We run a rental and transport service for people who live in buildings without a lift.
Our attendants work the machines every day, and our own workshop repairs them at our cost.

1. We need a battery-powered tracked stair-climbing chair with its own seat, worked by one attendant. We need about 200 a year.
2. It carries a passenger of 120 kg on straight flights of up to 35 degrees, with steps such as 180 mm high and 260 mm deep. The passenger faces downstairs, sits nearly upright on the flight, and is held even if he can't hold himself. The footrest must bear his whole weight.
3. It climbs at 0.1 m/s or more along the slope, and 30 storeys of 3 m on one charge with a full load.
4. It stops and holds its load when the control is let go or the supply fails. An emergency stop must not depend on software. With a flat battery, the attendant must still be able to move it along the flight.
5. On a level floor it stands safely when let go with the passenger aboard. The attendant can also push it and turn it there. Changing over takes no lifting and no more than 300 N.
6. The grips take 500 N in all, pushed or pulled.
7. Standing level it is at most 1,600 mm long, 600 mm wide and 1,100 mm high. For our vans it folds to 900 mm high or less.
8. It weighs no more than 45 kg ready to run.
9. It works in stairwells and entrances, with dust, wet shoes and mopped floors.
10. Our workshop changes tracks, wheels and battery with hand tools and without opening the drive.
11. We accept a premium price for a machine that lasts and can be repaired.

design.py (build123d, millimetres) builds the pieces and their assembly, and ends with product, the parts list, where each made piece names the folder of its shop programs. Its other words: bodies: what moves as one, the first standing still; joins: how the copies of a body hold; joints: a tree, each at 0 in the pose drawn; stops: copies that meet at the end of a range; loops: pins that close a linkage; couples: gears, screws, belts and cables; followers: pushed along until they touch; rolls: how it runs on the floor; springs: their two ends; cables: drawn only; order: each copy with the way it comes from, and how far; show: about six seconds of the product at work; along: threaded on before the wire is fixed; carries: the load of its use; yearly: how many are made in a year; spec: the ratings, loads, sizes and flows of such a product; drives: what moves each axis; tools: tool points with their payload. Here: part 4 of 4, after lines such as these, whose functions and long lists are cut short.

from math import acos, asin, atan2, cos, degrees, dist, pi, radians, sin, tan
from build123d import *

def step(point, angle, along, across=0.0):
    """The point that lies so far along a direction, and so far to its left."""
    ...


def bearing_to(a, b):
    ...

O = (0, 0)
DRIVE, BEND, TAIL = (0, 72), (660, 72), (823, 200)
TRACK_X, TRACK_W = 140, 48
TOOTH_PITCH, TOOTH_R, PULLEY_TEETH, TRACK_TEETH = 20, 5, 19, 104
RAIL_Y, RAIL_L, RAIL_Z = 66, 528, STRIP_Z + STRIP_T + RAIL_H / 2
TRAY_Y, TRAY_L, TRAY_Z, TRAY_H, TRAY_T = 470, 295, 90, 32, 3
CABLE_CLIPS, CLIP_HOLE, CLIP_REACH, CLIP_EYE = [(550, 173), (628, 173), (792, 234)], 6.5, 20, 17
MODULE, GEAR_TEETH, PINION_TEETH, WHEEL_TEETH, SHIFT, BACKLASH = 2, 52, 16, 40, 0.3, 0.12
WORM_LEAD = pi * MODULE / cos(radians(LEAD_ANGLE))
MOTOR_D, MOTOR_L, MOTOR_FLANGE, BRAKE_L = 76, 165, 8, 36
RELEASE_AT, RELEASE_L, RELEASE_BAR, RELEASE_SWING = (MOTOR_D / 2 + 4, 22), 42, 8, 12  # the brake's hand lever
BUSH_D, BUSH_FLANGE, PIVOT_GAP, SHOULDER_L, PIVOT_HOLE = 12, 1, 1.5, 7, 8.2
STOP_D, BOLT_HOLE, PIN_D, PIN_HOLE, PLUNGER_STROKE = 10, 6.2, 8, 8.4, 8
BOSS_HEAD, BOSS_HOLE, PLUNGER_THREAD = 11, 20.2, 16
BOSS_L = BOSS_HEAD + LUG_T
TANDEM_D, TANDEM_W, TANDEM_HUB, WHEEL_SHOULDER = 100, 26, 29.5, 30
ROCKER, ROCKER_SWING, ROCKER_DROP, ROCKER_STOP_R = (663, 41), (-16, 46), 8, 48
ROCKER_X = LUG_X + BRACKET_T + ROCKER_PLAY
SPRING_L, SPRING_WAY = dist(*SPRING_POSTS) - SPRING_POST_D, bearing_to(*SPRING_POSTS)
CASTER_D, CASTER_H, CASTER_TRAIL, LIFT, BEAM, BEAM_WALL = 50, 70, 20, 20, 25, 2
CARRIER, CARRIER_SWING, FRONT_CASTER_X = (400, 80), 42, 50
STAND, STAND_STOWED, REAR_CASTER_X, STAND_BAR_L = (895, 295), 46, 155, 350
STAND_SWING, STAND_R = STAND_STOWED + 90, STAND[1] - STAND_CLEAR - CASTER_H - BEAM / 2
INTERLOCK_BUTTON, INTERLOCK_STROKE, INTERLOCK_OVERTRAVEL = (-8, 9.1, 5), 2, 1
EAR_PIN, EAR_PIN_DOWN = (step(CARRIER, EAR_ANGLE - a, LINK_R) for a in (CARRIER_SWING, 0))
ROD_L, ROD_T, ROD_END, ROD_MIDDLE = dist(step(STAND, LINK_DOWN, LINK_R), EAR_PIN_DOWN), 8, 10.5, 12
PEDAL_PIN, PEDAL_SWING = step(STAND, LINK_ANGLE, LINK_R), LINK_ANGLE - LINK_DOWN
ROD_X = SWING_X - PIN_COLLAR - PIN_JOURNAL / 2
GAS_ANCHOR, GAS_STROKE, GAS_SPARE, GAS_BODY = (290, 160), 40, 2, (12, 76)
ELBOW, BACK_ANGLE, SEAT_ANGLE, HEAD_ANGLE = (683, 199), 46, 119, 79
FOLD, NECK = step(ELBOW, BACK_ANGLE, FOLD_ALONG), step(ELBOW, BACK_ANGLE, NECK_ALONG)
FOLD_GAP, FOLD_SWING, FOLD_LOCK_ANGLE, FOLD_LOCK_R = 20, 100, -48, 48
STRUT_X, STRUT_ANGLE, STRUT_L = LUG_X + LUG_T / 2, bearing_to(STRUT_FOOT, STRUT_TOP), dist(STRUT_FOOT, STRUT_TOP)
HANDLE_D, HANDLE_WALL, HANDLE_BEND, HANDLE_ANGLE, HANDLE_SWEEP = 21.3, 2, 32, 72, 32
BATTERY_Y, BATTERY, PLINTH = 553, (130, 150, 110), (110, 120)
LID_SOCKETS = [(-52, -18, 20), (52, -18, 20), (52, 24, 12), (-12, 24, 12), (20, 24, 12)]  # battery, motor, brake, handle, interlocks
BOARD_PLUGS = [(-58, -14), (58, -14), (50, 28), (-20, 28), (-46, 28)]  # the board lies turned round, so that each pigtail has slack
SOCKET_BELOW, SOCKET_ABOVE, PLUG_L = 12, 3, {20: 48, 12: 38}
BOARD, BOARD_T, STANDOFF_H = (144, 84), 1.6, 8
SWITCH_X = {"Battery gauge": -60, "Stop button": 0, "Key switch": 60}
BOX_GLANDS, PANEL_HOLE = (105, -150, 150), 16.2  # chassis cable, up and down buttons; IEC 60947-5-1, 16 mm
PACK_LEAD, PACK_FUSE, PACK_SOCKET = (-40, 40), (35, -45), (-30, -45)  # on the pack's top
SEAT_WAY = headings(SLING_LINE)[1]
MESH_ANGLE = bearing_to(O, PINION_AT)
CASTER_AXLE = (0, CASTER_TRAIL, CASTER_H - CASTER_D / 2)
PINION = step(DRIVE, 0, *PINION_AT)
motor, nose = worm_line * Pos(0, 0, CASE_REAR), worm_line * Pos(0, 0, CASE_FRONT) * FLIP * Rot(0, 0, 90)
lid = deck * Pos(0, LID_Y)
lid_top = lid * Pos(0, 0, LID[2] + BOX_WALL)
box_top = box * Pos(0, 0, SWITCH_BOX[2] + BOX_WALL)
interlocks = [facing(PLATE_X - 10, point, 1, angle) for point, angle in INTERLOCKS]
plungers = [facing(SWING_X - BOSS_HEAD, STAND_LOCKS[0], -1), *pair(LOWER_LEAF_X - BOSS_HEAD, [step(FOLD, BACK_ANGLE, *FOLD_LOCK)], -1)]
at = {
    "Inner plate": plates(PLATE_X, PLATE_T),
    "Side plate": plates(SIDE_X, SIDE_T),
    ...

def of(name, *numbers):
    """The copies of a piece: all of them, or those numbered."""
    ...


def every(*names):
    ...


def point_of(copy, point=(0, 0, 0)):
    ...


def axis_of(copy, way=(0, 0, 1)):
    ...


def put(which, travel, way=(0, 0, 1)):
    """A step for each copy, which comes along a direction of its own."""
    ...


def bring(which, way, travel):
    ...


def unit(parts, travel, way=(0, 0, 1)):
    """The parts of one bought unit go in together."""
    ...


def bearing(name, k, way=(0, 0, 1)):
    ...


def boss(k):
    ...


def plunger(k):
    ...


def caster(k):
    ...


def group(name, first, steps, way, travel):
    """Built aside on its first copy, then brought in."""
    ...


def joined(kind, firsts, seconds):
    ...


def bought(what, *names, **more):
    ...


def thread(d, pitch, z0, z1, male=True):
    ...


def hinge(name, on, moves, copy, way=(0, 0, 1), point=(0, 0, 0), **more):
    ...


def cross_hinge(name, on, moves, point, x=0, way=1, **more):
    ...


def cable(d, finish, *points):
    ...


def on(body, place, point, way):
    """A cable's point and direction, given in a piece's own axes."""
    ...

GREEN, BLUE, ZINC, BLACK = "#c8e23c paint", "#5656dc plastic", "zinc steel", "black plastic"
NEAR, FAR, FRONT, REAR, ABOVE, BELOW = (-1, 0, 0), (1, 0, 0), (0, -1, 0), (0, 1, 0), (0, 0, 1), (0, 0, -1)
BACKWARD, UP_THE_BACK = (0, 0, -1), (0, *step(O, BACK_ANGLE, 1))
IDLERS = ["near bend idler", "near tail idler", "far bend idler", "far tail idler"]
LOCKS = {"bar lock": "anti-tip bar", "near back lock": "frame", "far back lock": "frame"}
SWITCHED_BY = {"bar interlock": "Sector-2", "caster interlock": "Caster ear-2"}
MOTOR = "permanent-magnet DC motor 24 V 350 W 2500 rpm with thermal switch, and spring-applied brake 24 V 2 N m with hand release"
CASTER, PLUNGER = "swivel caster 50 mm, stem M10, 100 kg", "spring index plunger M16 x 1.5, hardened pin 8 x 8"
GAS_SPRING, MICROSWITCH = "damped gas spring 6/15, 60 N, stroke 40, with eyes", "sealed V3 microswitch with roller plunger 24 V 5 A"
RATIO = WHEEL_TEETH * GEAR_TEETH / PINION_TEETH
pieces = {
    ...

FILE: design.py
    **bought("shoulder screw 10 x 7, thread M8 x 15", "Pivot screw", material="alloy steel 42CrMo4", finish=ZINC, threads=thread(8, 1.25, -SHOULDER_L, -SHOULDER_L - 15)),
    **bought("wheel 100 x 26, grey rubber on a nylon hub, 100 kg", "Tandem wheel", material="PA6", finish="#7f8c96 plastic", grams=150),
    **bought(CASTER, "Caster stem", material="mild steel S235", finish=ZINC, grams=60, threads=thread(10, 1.5, -BEAM - 13, -BEAM + 5)),
    **bought(CASTER, "Caster fork", material="mild steel S235", finish=ZINC, grams=80),
    **bought(CASTER, "Caster wheel", material="PA6", finish="#7f8c96 plastic", grams=45),
    **bought(PLUNGER, "Plunger body", material="stainless steel 303", finish="steel", grams=42, threads=thread(PLUNGER_THREAD, 1.5, 0, -BOSS_L)),
    **bought(PLUNGER, "Plunger pin", material="stainless steel 420", finish=BLACK, grams=28),
    **bought(GAS_SPRING, "Gas cylinder", material="mild steel S235", finish="black paint", grams=45),
    **bought(GAS_SPRING, "Gas rod", material="steel C45", finish="chrome", grams=25),
    **bought("ribbed tube plug 25 x 25", "Bar plug", material="HDPE", finish=BLACK, grams=4),
    **bought("ribbed tube plug 60 x 20", "Beam plug", material="HDPE", finish="#c8e23c plastic", grams=6),
    **bought("ribbed tube plug 25", "Tube plug", material="HDPE", finish=BLACK, grams=3),
    **bought("rubber handle grip 21 x 70", "Grip", "Pedal rubber", material="rubber", finish="#77777a plastic", grams=20),
    **bought(MOTOR, "Motor stator", material="mild steel S235", finish="black paint", grams=1950),
    **bought(MOTOR, "Motor rotor", material="mild steel S235", finish="copper", grams=1200),
    **bought(MOTOR, "Brake", material="mild steel S235", finish=ZINC, grams=550),
    **bought(MOTOR, "Brake disc", material="mild steel S235", finish="blackened steel", grams=60),
    **bought(MOTOR, "Brake lever", material="mild steel S235", finish="#d01c18 plastic", grams=30),
    **bought("lithium iron phosphate battery pack 24 V 10 Ah with protection board, thermistor, 30 A fuse, charging socket and lead", "Battery", material="ABS", finish="white plastic", grams=2900),
    **bought("keyed two-pole round panel socket 35 A, M20 x 1", "Power socket", material="PA6", finish=BLACK, grams=14, threads=thread(20, 1, 0, -SOCKET_BELOW) + thread(20, 1, SOCKET_ABOVE, SOCKET_ABOVE + 9)),
    **bought("keyed two-pole round plug 35 A with screw ring, for cable to 12", "Power plug", material="PA6", finish=BLACK, grams=24, threads=thread(20, 1, 0, 10, False)),
    **bought("plastic lock nut M20 x 1", "Power socket nut", material="PA6", finish=BLACK, grams=2, threads=thread(20, 1, 0, 6, False)),
    **bought("keyed M12 panel socket 2 A with pigtail", "Signal socket", material="PA6", finish=BLACK, grams=8, threads=thread(12, 1, 0, -SOCKET_BELOW) + thread(12, 1, SOCKET_ABOVE, SOCKET_ABOVE + 9)),
    **bought("keyed M12 plug 2 A with screw ring", "Signal plug", material="PA6", finish=BLACK, grams=10, threads=thread(12, 1, 0, 10, False)),
    **bought("power relay 24 V 30 A", "Contactor", material="PBT-GF30", finish=BLACK, grams=28),
    **bought("clamp-on momentary thumb push button for a 21 to 22 handlebar, 24 V 1 A", "Up button", "Down button", material="PC", finish=BLACK, grams=18),
    **bought("LED battery gauge 24 V for a 16 mm hole", "Battery gauge", material="PC", finish=BLACK, grams=14, threads=thread(16, 1, 0, -12)),
    **bought("latching emergency stop switch 16 mm 24 V 3 A, normally closed", "Stop button", material="PC", finish="#d01c18 plastic", grams=20, threads=thread(16, 1, 0, -12)),
    **bought("key switch 16 mm 24 V 3 A", "Key switch", material="zinc", finish="chrome", grams=25, threads=thread(16, 1, 0, -12)),
    **bought(MICROSWITCH, "Interlock switch", material="PBT-GF30", finish=BLACK, grams=8),
    **bought(MICROSWITCH, "Interlock button", material="acetal (POM)", finish="#d01c18 plastic", grams=0.2),
}

bodies = {
    "frame": of("Inner plate"),
    "drive": every("Drive shaft", "Gear key", "Final gear", "Pulley key", "Drive pulley", "Pulley spacer", "Drive bearing inner", "Case bearing inner") + of("Hub washer", 1, 2) + of("Hub screw", 1, 2),
    "pinion": every("Pinion shaft", "Wheel key", "Worm wheel", "Pinion bearing inner"),
    "worm": every("Worm", "Worm bearing inner", "Motor rotor", "Brake disc"),
    "brake lever": of("Brake lever"),
    **{name: of("Idler", k) + of("Idler bearing outer", k, k + 4) for k, name in enumerate(IDLERS, 1)},
    **{f"block {k}": of("Rocker block", k) for k in (1, 2)},
    **{f"rocker {k}": of("Rocker", k) + of("Long spring post", k) + of("Rocker spring", k) + of("Wheel screw", 2 * k - 1, 2 * k) for k in (1, 2)},
    **{f"tandem wheel {k}": of("Tandem wheel", k) for k in range(1, 5)},
    "carrier": every("Caster ear", "Caster beam") + [copy for name in ("Link pin", "Pin clip", "Pivot screw", "Pivot nut", "Caster stem", "Caster nut") for copy in of(name, 1, 2)],
    "pedal": every("Pedal lever", "Pedal hub", "Pedal tread", "Pedal rubber") + of("Stand bush", 3, 4) + of("Link pin", 3) + of("Pin clip", 3),
    "push rod": every("Push rod", "Rod bush"),
    "gas cylinder": of("Gas cylinder"),
    "gas rod": of("Gas rod"),
    "anti-tip bar": every("Sector", "Anti tip leg", "Anti tip bar", "Bar plug") + of("Stand bush", 1, 2) + of("Caster stem", 3, 4) + of("Caster nut", 3, 4) + of("Plunger boss", 1) + of("Plunger body", 1),
    **{f"swivel {k}": of("Caster fork", k) for k in range(1, 5)},
    **{f"caster wheel {k}": of("Caster wheel", k) for k in range(1, 5)},
    "back": every("Head tube", "Upper leaf", "Handle", "Grip", "Up button", "Down button", "Handle bolt", "Handle nut", "Head roll", "Head cloth", "Chest belt", "Chest loop tape")
    + every("Switch plate", "Switch box", "Box stud", "Box nut", "Switch nut", "Gland", "Gland nut", *SWITCH_X)
    + of("Cross tube", 2) + of("Pivot bush", 3, 4) + of("Hook tape", 1) + of("Batten", 1, 2) + of("Batten screw", *range(1, 7)),
    **{name: of("Plunger pin", k) for k, name in enumerate(LOCKS, 1)},
    **{name: of("Interlock button", k) for k, name in enumerate(SWITCHED_BY, 1)},
}

joins = [
    # MIG welds: seat frame, head frame, footrest, struts, caster carrier, pedal, anti-tip bar
    *[[cross, f"{tube}-{k}", "weld"] for cross, tube in (("Hip tube-1", "Seat tube"), ("Cross tube-1", "Seat tube"), ("Cross tube-2", "Head tube")) for k in (1, 2)],
    *joined("weld", every("Seat lug", "Seat rib", "Seat pan"), of("Hip tube")),
    *joined("weld", of("Knee lug") + of("Lower leaf"), of("Seat tube")),
    *joined("weld", every("Knee lug", "Seat rib", "Seat pan"), of("Cross bar")),
    *joined("weld", of("Seat rib"), of("Seat pan")),
    *joined("weld", of("Upper leaf"), of("Head tube")),
    *joined("weld", of("Head tube"), of("Switch plate")),
    *joined("weld", of("Foot cheek"), of("Footrest bar")),
    *joined("weld", of("Caster ear"), of("Caster beam")),
    *joined("weld", of("Link pin"), every("Caster ear", "Pedal lever")),
    *joined("weld", every("Pedal hub", "Pedal tread"), of("Pedal lever")),
    *joined("weld", of("Anti tip leg"), of("Sector")),
    *joined("weld", of("Anti tip leg"), of("Anti tip bar")),
    *joined("weld", of("Plunger boss"), ["Sector-2", *of("Lower leaf")]),
    *[[f"Strut end-{k}", f"Strut-{(k + 1) // 2}", "weld"] for k in range(1, 5)],
    # Bearings, seals, bushes and plugs. Of each bearing only the ring that turns is pressed; the other slides into its seat
    *joined("press", of("Idler bearing outer"), of("Idler")),
    *joined("press", every("Drive bearing inner", "Case bearing inner"), of("Drive shaft")),
    *joined("press", of("Pinion bearing inner"), of("Pinion shaft")),
    *joined("press", of("Worm bearing inner"), of("Worm")),
    *joined("press", of("Shaft seal"), every("Gear case", "Gear cover")),
    *joined("press", every("Worm seal", "Case dowel"), of("Gear case")),
    *joined("snap", of("Crank cap"), of("Nose guard")),
    *joined("snap", of("Hand crank") * 2, of("Crank clip")),
    *joined("overmould", of("Track"), of("Track cord")),
    *joined("press", of("Pivot bush"), every("Inner plate", "Upper leaf")),
    *joined("press", of("Stand bush"), of("Sector") + of("Pedal hub") * 2),
    *joined("press", of("Rod bush"), of("Push rod")),
    *joined("press", of("Bar plug"), of("Anti tip bar")),
    *joined("press", of("Tube plug"), of("Seat tube")),
    *joined("glue", every("Grip", "Pedal rubber"), every("Handle", "Pedal tread")),
    *joined("clamp", every("Up button", "Down button"), of("Handle")),
    *joined("press", every("Clinch nut", "Standoff"), of("Tray")),
    *joined("press", of("Box stud"), of("Switch plate")),
    *joined("press", of("Beam plug"), of("Guard beam")),
    *joined("press", every("Cable clip", "Crank clip"), of("Inner plate", 2)),
    *joined("glue", every("Battery pad", "Thermal pad"), every("Battery strap", "Tray")),
    *joined("solder", of("Contactor"), of("Board")),
    # Upholstery. The belts are screwed to the tubes, and carry the cloths across the back whether their flaps are open or shut
    *joined("glue", every("Knee roll", "Head roll"), of("Cross tube")),
    *joined("glue", of("Seat foam"), of("Seat pan")),
    *joined("glue", every("Knee roll", "Seat foam"), of("Sling")),
    *joined("sew", every("Waist belt", "Leg belt"), of("Sling")),
    *joined("glue", of("Head roll"), of("Head cloth")),
    *joined("sew", of("Chest belt"), of("Head cloth")),
    *joined("sew", every("Chest loop tape", "Waist loop tape", "Leg loop tape", "Hook tape"), every("Chest belt", "Waist belt", "Leg belt")),
]


def slide(name, on, moves, copy, travel, way=(0, 0, 1), **more):
    return {"name": name, "type": "slide", "on": on, "moves": moves, "at": point_of(copy), "axis": axis_of(copy, way), "range": list(travel), **more}


joints = [
    cross_hinge("track drive", "frame", "drive", DRIVE, way=-1),
    cross_hinge("pinion", "frame", "pinion", PINION, way=-1),
    hinge("motor", "frame", "worm", "Worm-1"),
    hinge("brake release", "frame", "brake lever", "Brake lever-1", NEAR, range=[0, RELEASE_SWING], holds_by="hand"),
    *[cross_hinge(name, "frame", name, (BEND, TAIL)[k % 2], (-TRACK_X, TRACK_X)[k // 2], -1) for k, name in enumerate(IDLERS)],
    # The floor presses each rocker up into its lock; it drops and swings only where the floor falls away
    *[cross_hinge(f"rocker {k}", "frame", f"block {k}", ROCKER, s * ROCKER_X, range=list(ROCKER_SWING), after={f"rocker drop {k}": ROCKER_DROP}, holds_by="load") for k, s in ((1, -1), (2, 1))],
    *[slide(f"rocker drop {k}", f"block {k}", f"rocker {k}", f"Rocker-{k}", (0, ROCKER_DROP), FRONT, holds_by="load") for k in (1, 2)],
    *[hinge(f"tandem wheel {k}", f"rocker {(k + 1) // 2}", f"tandem wheel {k}", f"Tandem wheel-{k}", point=(0, 0, TANDEM_HUB / 2)) for k in range(1, 5)],
    cross_hinge("pedal", "frame", "pedal", STAND, way=-1, range=[0, round(PEDAL_SWING, 2)], holds_by=["Gas rod-1", "Gas cylinder-1"]),
    cross_hinge("push rod", "pedal", "push rod", PEDAL_PIN, -ROD_X),
    cross_hinge("floor wheels", "frame", "carrier", CARRIER),
    cross_hinge("gas spring eye", "frame", "gas cylinder", GAS_ANCHOR, ROD_X),
    slide("gas spring", "gas cylinder", "gas rod", "Gas rod-1", (-GAS_SPARE, GAS_STROKE - GAS_SPARE), NEAR, holds_by=["Gas rod-1", "Gas cylinder-1"]),
    cross_hinge("anti-tip bar", "frame", "anti-tip bar", STAND, way=-1, range=[0, STAND_SWING], after={"bar lock": PLUNGER_STROKE}, holds_by=["Plunger pin-1", "Inner plate-2"]),
    *[hinge(f"swivel {k}", "carrier" if k < 3 else "anti-tip bar", f"swivel {k}", f"Caster fork-{k}", holds_by="load") for k in range(1, 5)],
    *[hinge(f"caster wheel {k}", f"swivel {k}", f"caster wheel {k}", f"Caster wheel-{k}", (1, 0, 0), CASTER_AXLE) for k in range(1, 5)],
    cross_hinge("back fold", "frame", "back", FOLD, range=[0, FOLD_SWING], after={"near back lock": PLUNGER_STROKE, "far back lock": PLUNGER_STROKE}, holds_by=["Plunger pin-2", "Upper leaf-1"]),
    *[slide(name, host, name, f"Plunger pin-{k}", (0, PLUNGER_STROKE), holds_by=[f"Plunger pin-{k}", f"Plunger body-{k}"]) for k, (name, host) in enumerate(LOCKS.items(), 1)],
    *[slide(name, "frame", name, f"Interlock button-{k}", (-INTERLOCK_OVERTRAVEL, INTERLOCK_STROKE)) for k, name in enumerate(SWITCHED_BY, 1)],
]

loops = [
    {"between": ["push rod", "carrier"], "at": [-ROD_X, *EAR_PIN], "axis": [1, 0, 0]},
    {"between": ["gas rod", "carrier"], "at": [ROD_X, *EAR_PIN], "axis": [1, 0, 0]},
]

stops = [
    *[{"joint": f"rocker {k}", "at": a, "between": [f"Rocker-{k}", f"Rocker pin-{k}"]} for k in (1, 2) for a in ROCKER_SWING],
    *[{"joint": f"rocker drop {k}", "at": a, "between": [f"Rocker-{k}", f"Rocker block-{k}"]} for k in (1, 2) for a in (0, ROCKER_DROP)],
    {"joint": "pedal", "at": 0, "between": ["Caster ear-2", "Stop screw-4"]},
    {"joint": "pedal", "at": round(PEDAL_SWING, 2), "between": ["Pedal lever-1", "Cover bar-3"]},
    *[{"joint": "brake release", "at": a, "between": ["Brake lever-1", "Brake-1"]} for a in (0, RELEASE_SWING)],
    *[{"joint": "anti-tip bar", "at": a, "between": ["Sector-2", "Stop screw-3"]} for a in (0, STAND_SWING)],
    *[{"joint": "back fold", "at": a, "between": ["Upper leaf-1", "Seat tube-1"]} for a in (0, FOLD_SWING)],
    *[{"joint": name, "at": a, "between": [f"Plunger pin-{k}", f"Plunger body-{k}"]} for k, name in enumerate(LOCKS, 1) for a in (0, PLUNGER_STROKE)],
    *[{"joint": name, "at": a, "between": [f"Interlock button-{k}", f"Interlock switch-{k}"]} for k, name in enumerate(SWITCHED_BY, 1) for a in (-INTERLOCK_OVERTRAVEL, INTERLOCK_STROKE)],
]

couples = [
    {"follows": "pinion", "drive": "track drive", "ratio": -GEAR_TEETH / PINION_TEETH, "between": ["Pinion shaft-1", "Final gear-1"]},
    {"follows": "motor", "drive": "pinion", "ratio": -WHEEL_TEETH, "between": ["Worm-1", "Worm wheel-1"]},
    *[{"follows": name, "drive": "track drive", "between": [f"Idler-{k + 1}", f"Drive pulley-{k // 2 + 1}"], "belt": f"{('Track', 'Track cord')[k % 2]}-{k // 2 + 1}"} for k, name in enumerate(IDLERS)],
]


def side(name, k):
    """The copies of a piece on the near side (1) or the far side (2)."""
    n = len(at[name]) // 2
    return of(name)[n * (k - 1) : n * k]


def strut(k):
    return group(f"strut {k}", f"Strut-{k}", put(side("Strut end", k), 8), (0, *step(O, STRUT_ANGLE + 90, 1)), 60)


def tensioner(k):
    return group(f"tensioner {k}", f"Tension screw-{k}", put(of("Tension nut", k), 65, BACKWARD), axis_of(f"Tension screw-{k}"), 65)


def side_frame(k):
    """An inner plate with all that is screwed to it from inside, built on the bench."""
    steps = put(side("Bearing housing", k), 20, BACKWARD) + put(side("Housing screw", k), 20) + put(side("Spacer post", k), 5) + put(side("Inner post screw", k), 18)
    steps += put(side("Stop screw", k), 15) + put(side("Stop nut", k), 12) + put(of("Pivot bush", k), 8)
    if k == 2:
        steps += put(every("Cable clip", "Crank clip", "Anchor pin"), 8) + put("Anchor screw", 18)
        steps += [move for n in (1, 2) for move in unit([f"Interlock switch-{n}", f"Interlock button-{n}"], 10, BACKWARD)] + put("Interlock screw", 18)
    return group(f"side frame {k}", f"Inner plate-{k}", steps, (NEAR, FAR)[k - 1], 120)


def fasten(k):
    """Bars, tray, stand axle and carrier are made fast to one inner plate before the other goes on."""
    steps = put(side("Bar screw", k) + side("Tray bolt", k), 20) + put(side("Tray nut", k), 12) + put(side("Stand washer", k), 5) + put(side("Stand screw", k), 20)
    return steps + put(of("Pivot screw", k), 24) + put(of("Pivot nut", k), 14)


def track_side(k):
    """Pulley and idlers; rail, guard and shoe, which slide onto the posts; then track and side plate."""
    out = (NEAR, FAR)[k - 1]
    steps = bearing("Drive", k) + put(of("Pulley spacer", k), 50) + put(of("Pulley key", k), 8) + put(of("Drive pulley", k), 50)
    for i in (2 * k - 1, 2 * k):
        wheel = bearing("Idler", i, BACKWARD) + put(of("Idler spacer", i + 4), 40) + bearing("Idler", i + 4)
        steps += put(of("Idler spacer", i), 80) + group(f"idler {i}", f"Idler-{i}", wheel, out, 80)
    steps += bring(of("Hub washer", k, k + 2), out, 20) + put(of("Hub screw", k, k + 2), 25) + put(of("Axle sleeve", k), 30)
    steps += group(f"rail {k}", f"Rail-{k}", bring(of("Nut bar", k), REAR, RAIL_L) + bring(of("Wear strip", k), BELOW, 10) + put(side("Strip screw", k), 14), out, 70)
    steps += group(f"guard beam {k}", f"Guard beam-{k}", put(of("Beam plug", k, k + 2), 14), out, 70) + bring(of("Guard post", k) + of("Ramp shoe", k), out, 70)
    # The finished track is slipped on from the side, with the tail axle forward in its slots
    steps += [{"put": of(name, k), "in_place": "wound"} for name in ("Track cord", "Track")]
    return steps + bring(of("Side plate", k), out, 30) + put(side("Outer post screw", k), 20)


def tandem(k):
    out = (NEAR, FAR)[k - 1]
    steps = put(("Near bracket", "Far bracket")[k - 1], 15) + put(side("Axle screw", k) + side("Bracket screw", k), 28)
    wheels = put(side("Tandem wheel", k), 20) + put(side("Wheel screw", k), 42) + put(side("Long spring post", k), 10) + bring(side("Rocker block", k), out, 12)
    steps += group(f"rocker {k}", f"Rocker-{k}", wheels + put(side("Rocker pivot", k) + side("Rocker pin", k), 12), out, 15)
    steps += group(f"keep {k}", f"Rocker keep-{k}", put(side("Short spring post", k), 8), out, 35)
    return steps + put(side("Rocker screw", k) + side("Keep screw", k), 28) + bring(side("Rocker spring", k), out, 15)


# The bearings are pressed onto their shafts by their inner rings, and the gear train slides into the case as one.
# The case takes 0.3 l of polyglycol oil VG 460 through the breather's hole, up to the upper plug; the worm wheel carries it to the worm
countershaft = put("Wheel key", 8) + put("Worm wheel", 45, BACKWARD) + bearing("Pinion", 1, BACKWARD) + bearing("Pinion", 2, BACKWARD)
gear_train = (
    put("Gear key", 8) + bring("Final gear", FAR, 180) + bearing("Case", 1, BACKWARD) + bearing("Case", 2, BACKWARD)
    + group("countershaft", "Pinion shaft-1", countershaft, (0, *step(O, MESH_ANGLE, 1)), 40)
)
gearbox = (
    put(of("Shaft seal", 1), 90, BACKWARD) + group("gear train", "Drive shaft-1", gear_train, FAR, 200)
    + [{"put": of("Worm"), "from": list(REAR), "travel": 160, "lead": WORM_LEAD, "at": point_of("Worm-1")}]
    + put("Worm seal", 45) + bearing("Worm", 1) + bearing("Worm", 2)
    + put("Case dowel", 10) + bring("Gasket", FAR, 130)
    + group("gear cover", "Gear cover-1", put(of("Shaft seal", 2), 25, BACKWARD) + put("Oil plug", 10), FAR, 130)
    + put("Case screw", 20) + put("Nose guard", 30) + put("Nose screw", 20) + put("Crank cap", 30)
    + unit(every("Motor stator", "Motor rotor", "Brake", "Brake disc", "Brake lever"), 20) + put("Motor screw", 20) + put("Breather", 10)
)
# The sockets' pigtails are plugged into the board while the lid stands beside it; all other leads plug in from outside
electrics = (
    put("Clinch nut", 5) + bring("Standoff", BELOW, 12) + put("Thermal pad", 10)
    + group("board", "Board-1", put("Contactor", 10), ABOVE, 10) + put("Board screw", 10)
    + group("lid", "Controller lid-1", put(every("Power socket", "Signal socket"), 15) + put(every("Power socket nut", "Signal socket nut"), 12), ABOVE, 50)
    + put("Lid screw", 12) + put("Battery", 10) + group("strap", "Battery strap-1", put("Battery pad", 120, BACKWARD), ABOVE, 130) + put("Strap screw", 12)
)
carrier = bring(of("Caster ear", 1), NEAR, 10) + bring(of("Caster ear", 2), FAR, 10) + put(of("Link pin", 1, 2), 8) + caster(1) + caster(2)
pedal = (
    bring("Pedal lever", NEAR, 45) + put("Pedal tread", 10) + put(of("Link pin", 3), 8) + put(of("Stand bush", 3, 4), 8) + put("Pedal rubber", 72)
    + group("push rod", "Push rod-1", put("Rod bush", 10), NEAR, 15) + put(of("Pin clip", 3), 14, NEAR)
)
anti_tip_bar = (
    put("Anti tip leg", 10, BACKWARD) + bring(of("Sector", 1), NEAR, 10) + bring(of("Sector", 2), FAR, 10)
    + boss(1) + put(of("Stand bush", 1, 2), 8) + plunger(1) + put("Bar plug", 15) + caster(3) + caster(4)
    + group("pedal", "Pedal hub-1", pedal, BELOW, 80) + bring("Stand axle", FAR, 220)
)
seat_frame = (
    bring(of("Hip tube") + of("Cross tube", 1), FAR, 20) + bring(of("Seat tube", 2), FAR, 20) + bring("Seat lug", BELOW, 20) + bring("Knee lug", FRONT, 100)
    + bring("Seat rib", FRONT, 320) + bring(of("Cross bar"), (0, *step(O, SEAT_WAY - 36, 1)), 100)
    + bring("Seat pan", ABOVE, 100) + bring("Lower leaf", UP_THE_BACK, 30) + boss(2) + boss(3) + put("Tube plug", 15)
)
head_frame = (
    bring(of("Cross tube", 2), FAR, 20) + bring(of("Head tube", 2), FAR, 20) + put("Upper leaf", 30, (-1, 0, 0)) + put("Switch plate", 10)
    + put(of("Pivot bush", 3, 4), 8) + put("Box stud", 14, BACKWARD)
    + group("switch box", "Switch box-1", put(every(*SWITCH_X, "Gland"), 35) + put(every("Switch nut", "Gland nut"), 30), axis_of("Switch box-1"), 30)
    + put("Box nut", 12) + put("Handle", 75, (0, 1, 0)) + put("Handle bolt", 38) + put("Handle nut", 12) + put(every("Up button", "Down button"), 90) + put("Grip", 72)
)
# Every screw that goes into a tapped hole gets thread-locking compound; all others have lock nuts.
order = [
    {"put": of("Gear case")}, *gearbox,
    *bring(of("Tie rod", 1), FAR, 160), *side_frame(1),
    *bring(of("Tie rod", 2) + every("Bend axle", "Tail axle", "Cover bar"), FAR, 90), *tensioner(1), *tensioner(2),
    *group("caster carrier", "Caster beam-1", carrier, FAR, 220),
    # The bar comes in from behind with the push rod leading, and moves sideways onto its seat and the carrier's pin
    {"group": "anti-tip bar", "steps": [{"put": of("Anti tip bar")}, *anti_tip_bar]},
    {"put": ["@anti-tip bar"], "path": [[20, 0, 0], [0, *step(O, bearing_to(EAR_PIN, PEDAL_PIN), ROD_L + 40)]]}, *put(of("Pin clip", 1), 14, NEAR),
    *group("tray", "Tray-1", electrics, FAR, 230),
    *fasten(1), *side_frame(2), *fasten(2),
    {"put": every("Gas cylinder", "Gas rod"), "from": list(NEAR), "travel": 15}, *put(of("Pin clip", 2, 4), 14, NEAR),
    *track_side(1), *track_side(2), *tandem(1), *tandem(2),
    *put(every("Power plug", "Signal plug"), 15), *bring("Hand crank", NEAR, 20),
    *group("seat frame", "Seat tube-1", seat_frame, ABOVE, 120), *put("Seat bolt", 24), *put("Seat nut", 40),
    *put("Cover", 100), *put("Cover screw", 15),
    *group("footrest", "Footrest bar-1", bring(of("Foot cheek", 1), NEAR, 10) + bring(of("Foot cheek", 2), FAR, 10), ABOVE, 150), *put("Cheek screw", 24),
    *strut(1), *strut(2), *put("Strut bolt", 34), *put("Strut nut", 12),
    *group("head frame", "Head tube-1", head_frame, UP_THE_BACK, 80),
    *put(of("Pivot screw", 3, 4), 24), *put(of("Pivot nut", 3, 4), 14), *plunger(2), *plunger(3),
    *put(every("Head roll", "Knee roll"), 40, (1, 0, 0)), *bring("Seat foam", ABOVE, 60),
    # Cloths, belts and tapes are sewn to each other first, then wrapped round the frame
    *[{"put": [copy], "in_place": "wound"} for copy in every("Head cloth", "Sling", "Chest belt", "Waist belt", "Leg belt", "Chest loop tape", "Waist loop tape", "Leg loop tape", "Hook tape")],
    *put("Batten", 10), *put("Batten screw", 20),
]


def into_plug(k):
    """Down into a plug on the lid."""
    x, y, size = LID_SOCKETS[k]
    return on("frame", lid_top, (x, y, SOCKET_ABOVE + PLUG_L[size]), BELOW)


def pigtail(k, d, finish, high, shift=0):
    """Under the lid, from a socket across to its plug on the board."""
    a, b = (Vector(x, y + shift) for x, y in (LID_SOCKETS[k][:2], step(O, 180, *BOARD_PLUGS[k])))
    way = (b - a).normalized()
    lane = [on("frame", lid, p + (0, 0, high), way) for p in (a + way * 16, b - way * 22)]
    return cable(d, finish, on("frame", lid_top, a - (0, 0, SOCKET_BELOW), BELOW), *lane, on("frame", lid, b + (0, 0, STANDOFF_H - TRAY_T + BOARD_T), BELOW))


def through_clip(k, across=0.0, up=0.0, way=1):
    body, point, along = on("frame", at["Cable clip"][k - 1], (0, 0, CLIP_REACH), (way, 0, 0))
    return body, point + (across, 0, up), along


def behind(body, x, along, depth, sideways=0):
    return body, (x, *step(ELBOW, BACK_ANGLE, along, -depth)), (sideways, *step(O, BACK_ANGLE, -1))


def switch_wire(a, b, y):
    """A core inside the switch box, from one terminal to another, in a lane of its own."""
    way = (1 if b > a else -1, 0, 0)
    lane = [on("back", box_top, (x, y, -42), way) for x in (a + 14 * way[0], b - 14 * way[0])]
    return cable(1.5, "red plastic", on("back", box_top, (a, 0, -30), BELOW), *lane[: 1 + (abs(a - b) > 40)], on("back", box_top, (b, 0, -30), ABOVE))


def button_lead(name, x, s):
    """From a gland of the switch box up to a thumb button."""
    return cable(
        4, "black rubber", on("back", box_top, (x, 0, -30), ABOVE), on("back", box_top, (x, 0, 24), ABOVE), on("back", box_top, (x, -22, 44), FRONT),
        on("back", box_top, (x, -100, 2), (0.15 * s, -1, -0.6)), on("back", at[name][0], (HANDLE_D / 2 + 9, -10 * s, 2), (0, s, 0)),
    )


GAUGE_X, STOP_X, KEY_X = SWITCH_X.values()
TRUNK_X, UP_X, DOWN_X = BOX_GLANDS
# Supply: 24 V from the pack, behind its own protection board and 30 A fuse; 19 A running and 27 A at the limit, on 2 x 4 mm2 to J1.
# Stop loop, 24 V 0.6 A on a 1 A fuse: key switch and stop button (J4), the switches of bar and caster carrier (J5). It feeds the relay's coil,
#   the brake (J3), the precharge and the regulators of gate driver (12 V) and processor, so that opening it stops the motor and closes the brake without software.
#   The battery gauge hangs on the key switch.
# Switched 24 V behind the relay: two half bridges for the motor (J2, 2 x 4 mm2) and a surge clamp.
# 5 V, 20 mA: the two shunts' amplifiers and the microcontroller, which reads them, the thumb buttons (J4), the motor's thermal switch (J3) and the bridges' supply,
#   closes the relay once that is precharged, and releases the brake.
# The plugs at the board and the cores of each sheathed cable aren't drawn
cables = [
    cable(11, "black rubber", on("frame", at["Battery"][0], (*PACK_LEAD, BATTERY[2] + 10), ABOVE), ("frame", (-42, 606, 243), (-0.1, 0.7, 0.7)), ("frame", (-46, 637, 256), (-0.13, 1, 0)), ("frame", (-50, 669, 242), (-0.1, 0.7, -0.7)), into_plug(0)),
    cable(
        11, "black rubber",
        on("frame", motor, (MOTOR_D / 2 + 8, 0, MOTOR_L - 13), ABOVE), ("frame", (54, 385, 168), (0.15, 1, 0.06)), through_clip(1, 0, 2.8),
        ("frame", (83, 585, 195), (-0.12, 0.52, 0.84)), ("frame", (75, 607, 231), (-0.2, 0.5, 0.84)), ("frame", (64, 641, 250), (-0.28, 0.96, 0)), ("frame", (55, 670, 238), (-0.2, 0.68, -0.7)), into_plug(1),
    ),
    cable(
        5, "black rubber",
        on("frame", motor, (22, 0, MOTOR_L + BRAKE_L + 6), ABOVE), ("frame", (50, 430, 157), (0.35, 1, 0.05)), through_clip(1, -2.9, -5), through_clip(2, -3),
        ("frame", (80, 684, 206), (0, 0.8, 0.6)), ("frame", (68, 711, 219), (-0.7, 0.7, 0)), into_plug(2),
    ),
    cable(
        6, "black rubber",
        on("back", box_top, (TRUNK_X, 0, -30), ABOVE), on("back", box_top, (TRUNK_X, 0, 24), ABOVE), on("back", box_top, (TRUNK_X, 26, 48), REAR),
        behind("back", 90, 690, 42, -0.3), behind("back", 20, 590, 24, -0.9), behind("back", -50, 520, 23), behind("frame", 10, 420, 24, 0.4), behind("frame", 28, 280, 27),
        ("frame", (30, 868, 338), (0.05, -0.5, -0.87)), ("frame", (36, 858, 292), (0.25, -0.1, -1)), ("frame", (66, 836, 244), (0.55, -0.7, -0.45)), through_clip(3, -3, 0, -1),
        ("frame", (46, 752, 232), (-0.9, -0.4, 0)), ("frame", (8, 733, 224), (-0.88, -0.4, -0.25)), into_plug(3),
    ),
    # The two interlock switches lie in series; their leads share one plug
    cable(
        4, "black rubber",
        on("frame", interlocks[0], (8, 0, 4), FAR), ("frame", (92, 810, 242), (-0.25, -0.8, -0.5)), through_clip(3, 3.5, 0, -1), ("frame", (68, 750, 224), (-0.8, -0.5, -0.25)), ("frame", (35, 731, 215), (-0.88, -0.4, -0.2)), into_plug(4),
    ),
    cable(
        4, "black rubber",
        on("frame", interlocks[1], (8, 0, 4), FAR), ("frame", (95, 463, 79), (-0.2, 0, 1)), ("frame", (90, 478, 140), (0, 0.55, 0.83)), through_clip(1, 3, -5.2), through_clip(2, 3),
        ("frame", (86, 700, 176), REAR), ("frame", (62, 748, 200), (-0.8, 0.1, 0.6)), ("frame", (32, 734, 216), (-0.77, -0.63, 0)), into_plug(4),
    ),
    *[pigtail(k, 3.5, finish, high, shift) for k, high in ((0, 37), (1, 32)) for finish, shift in (("red plastic", -3), ("black plastic", 3))],
    *[pigtail(k, 3, "black plastic", high) for k, high in ((2, 41), (3, 36), (4, 28))],
    button_lead("Up button", UP_X, -1),
    button_lead("Down button", DOWN_X, 1),
    switch_wire(TRUNK_X, KEY_X + 4, 0),
    switch_wire(KEY_X - 4, STOP_X + 4, 0),
    switch_wire(TRUNK_X, STOP_X - 4, 6),
    switch_wire(KEY_X - 4, GAUGE_X + 4, -6),
    switch_wire(TRUNK_X, GAUGE_X - 4, 12),
    switch_wire(TRUNK_X, UP_X, -12),
    switch_wire(TRUNK_X, DOWN_X, 0),
    # One hand on this cord draws both plungers of the back
    cable(3, "red plastic", on("near back lock", plungers[1], (0, 0, 38), ABOVE), on("far back lock", plungers[2], (0, 0, 38), BELOW)),
]

product = {
    "name": "Tracked stair-climbing chair",
    "yearly": 200,
    "pieces": pieces,
    "bodies": bodies,
    "joins": joins,
    "joints": joints,
    "loops": loops,
    "stops": stops,
    "couples": couples,
    "followers": [{"joint": name, "between": [f"Interlock button-{k}", cam], "toward": 1} for k, (name, cam) in enumerate(SWITCHED_BY.items(), 1)],
    "springs": [{"copy": f"Rocker spring-{k}", "from": ["frame", point_of(f"Rocker spring-{k}")], "to": [f"rocker {k}", point_of(f"Rocker spring-{k}", (0, 0, SPRING_L))]} for k in (1, 2)],
    # 1.34 N m at the motor x 130 x 0.52 = 90 N m, and 130 at the current limit.
    # 171 kg on 35 degrees ask 58, and the tooth fabric on the polyethylene strips at a friction of 0.25 another 21
    "drives": [{"joint": "track drive", "by": ["Motor stator-1", "Motor rotor-1"], "rated": 90, "peak": 130, "speed": round(2500 * 6 / RATIO), "brake": True}],
    "tools": [{"on": "Seat pan-1", "at": [0, 764, 577], "payload_kg": 120}],  # the passenger's centre of gravity
    "carries": [{"on": ["Seat pan-1"], "newtons": 1180}],
    "rolls": {"along": [0, 1, 0], "wheels": [[f"tandem wheel {k}", f"Tandem wheel-{k}"] for k in range(1, 5)]},
    "cables": cables,
    "order": order,
    "show": [
        {"move": {"track drive": 360, "roll": TOOTH_PITCH * PULLEY_TEETH}, "seconds": 3, "steady": True},
        {"move": {name: PLUNGER_STROKE for name in LOCKS}, "seconds": 0.2},
        {"move": {"anti-tip bar": STAND_SWING, "pedal": 13}, "seconds": 1},
        {"move": {"back fold": FOLD_SWING, **{f"swivel {k}": 180 for k in range(1, 5)}}, "seconds": 1},
        {"move": {"back fold": 0, "anti-tip bar": 0, "pedal": 0}, "seconds": 1},
        {"move": {name: 0 for name in LOCKS}, "seconds": 0.2},
    ],
    "spec": {"grams": 45000, "volts": 24, "watts": 460, "loads": [{"joint": "track drive", "newton_metres": 90}]},
}
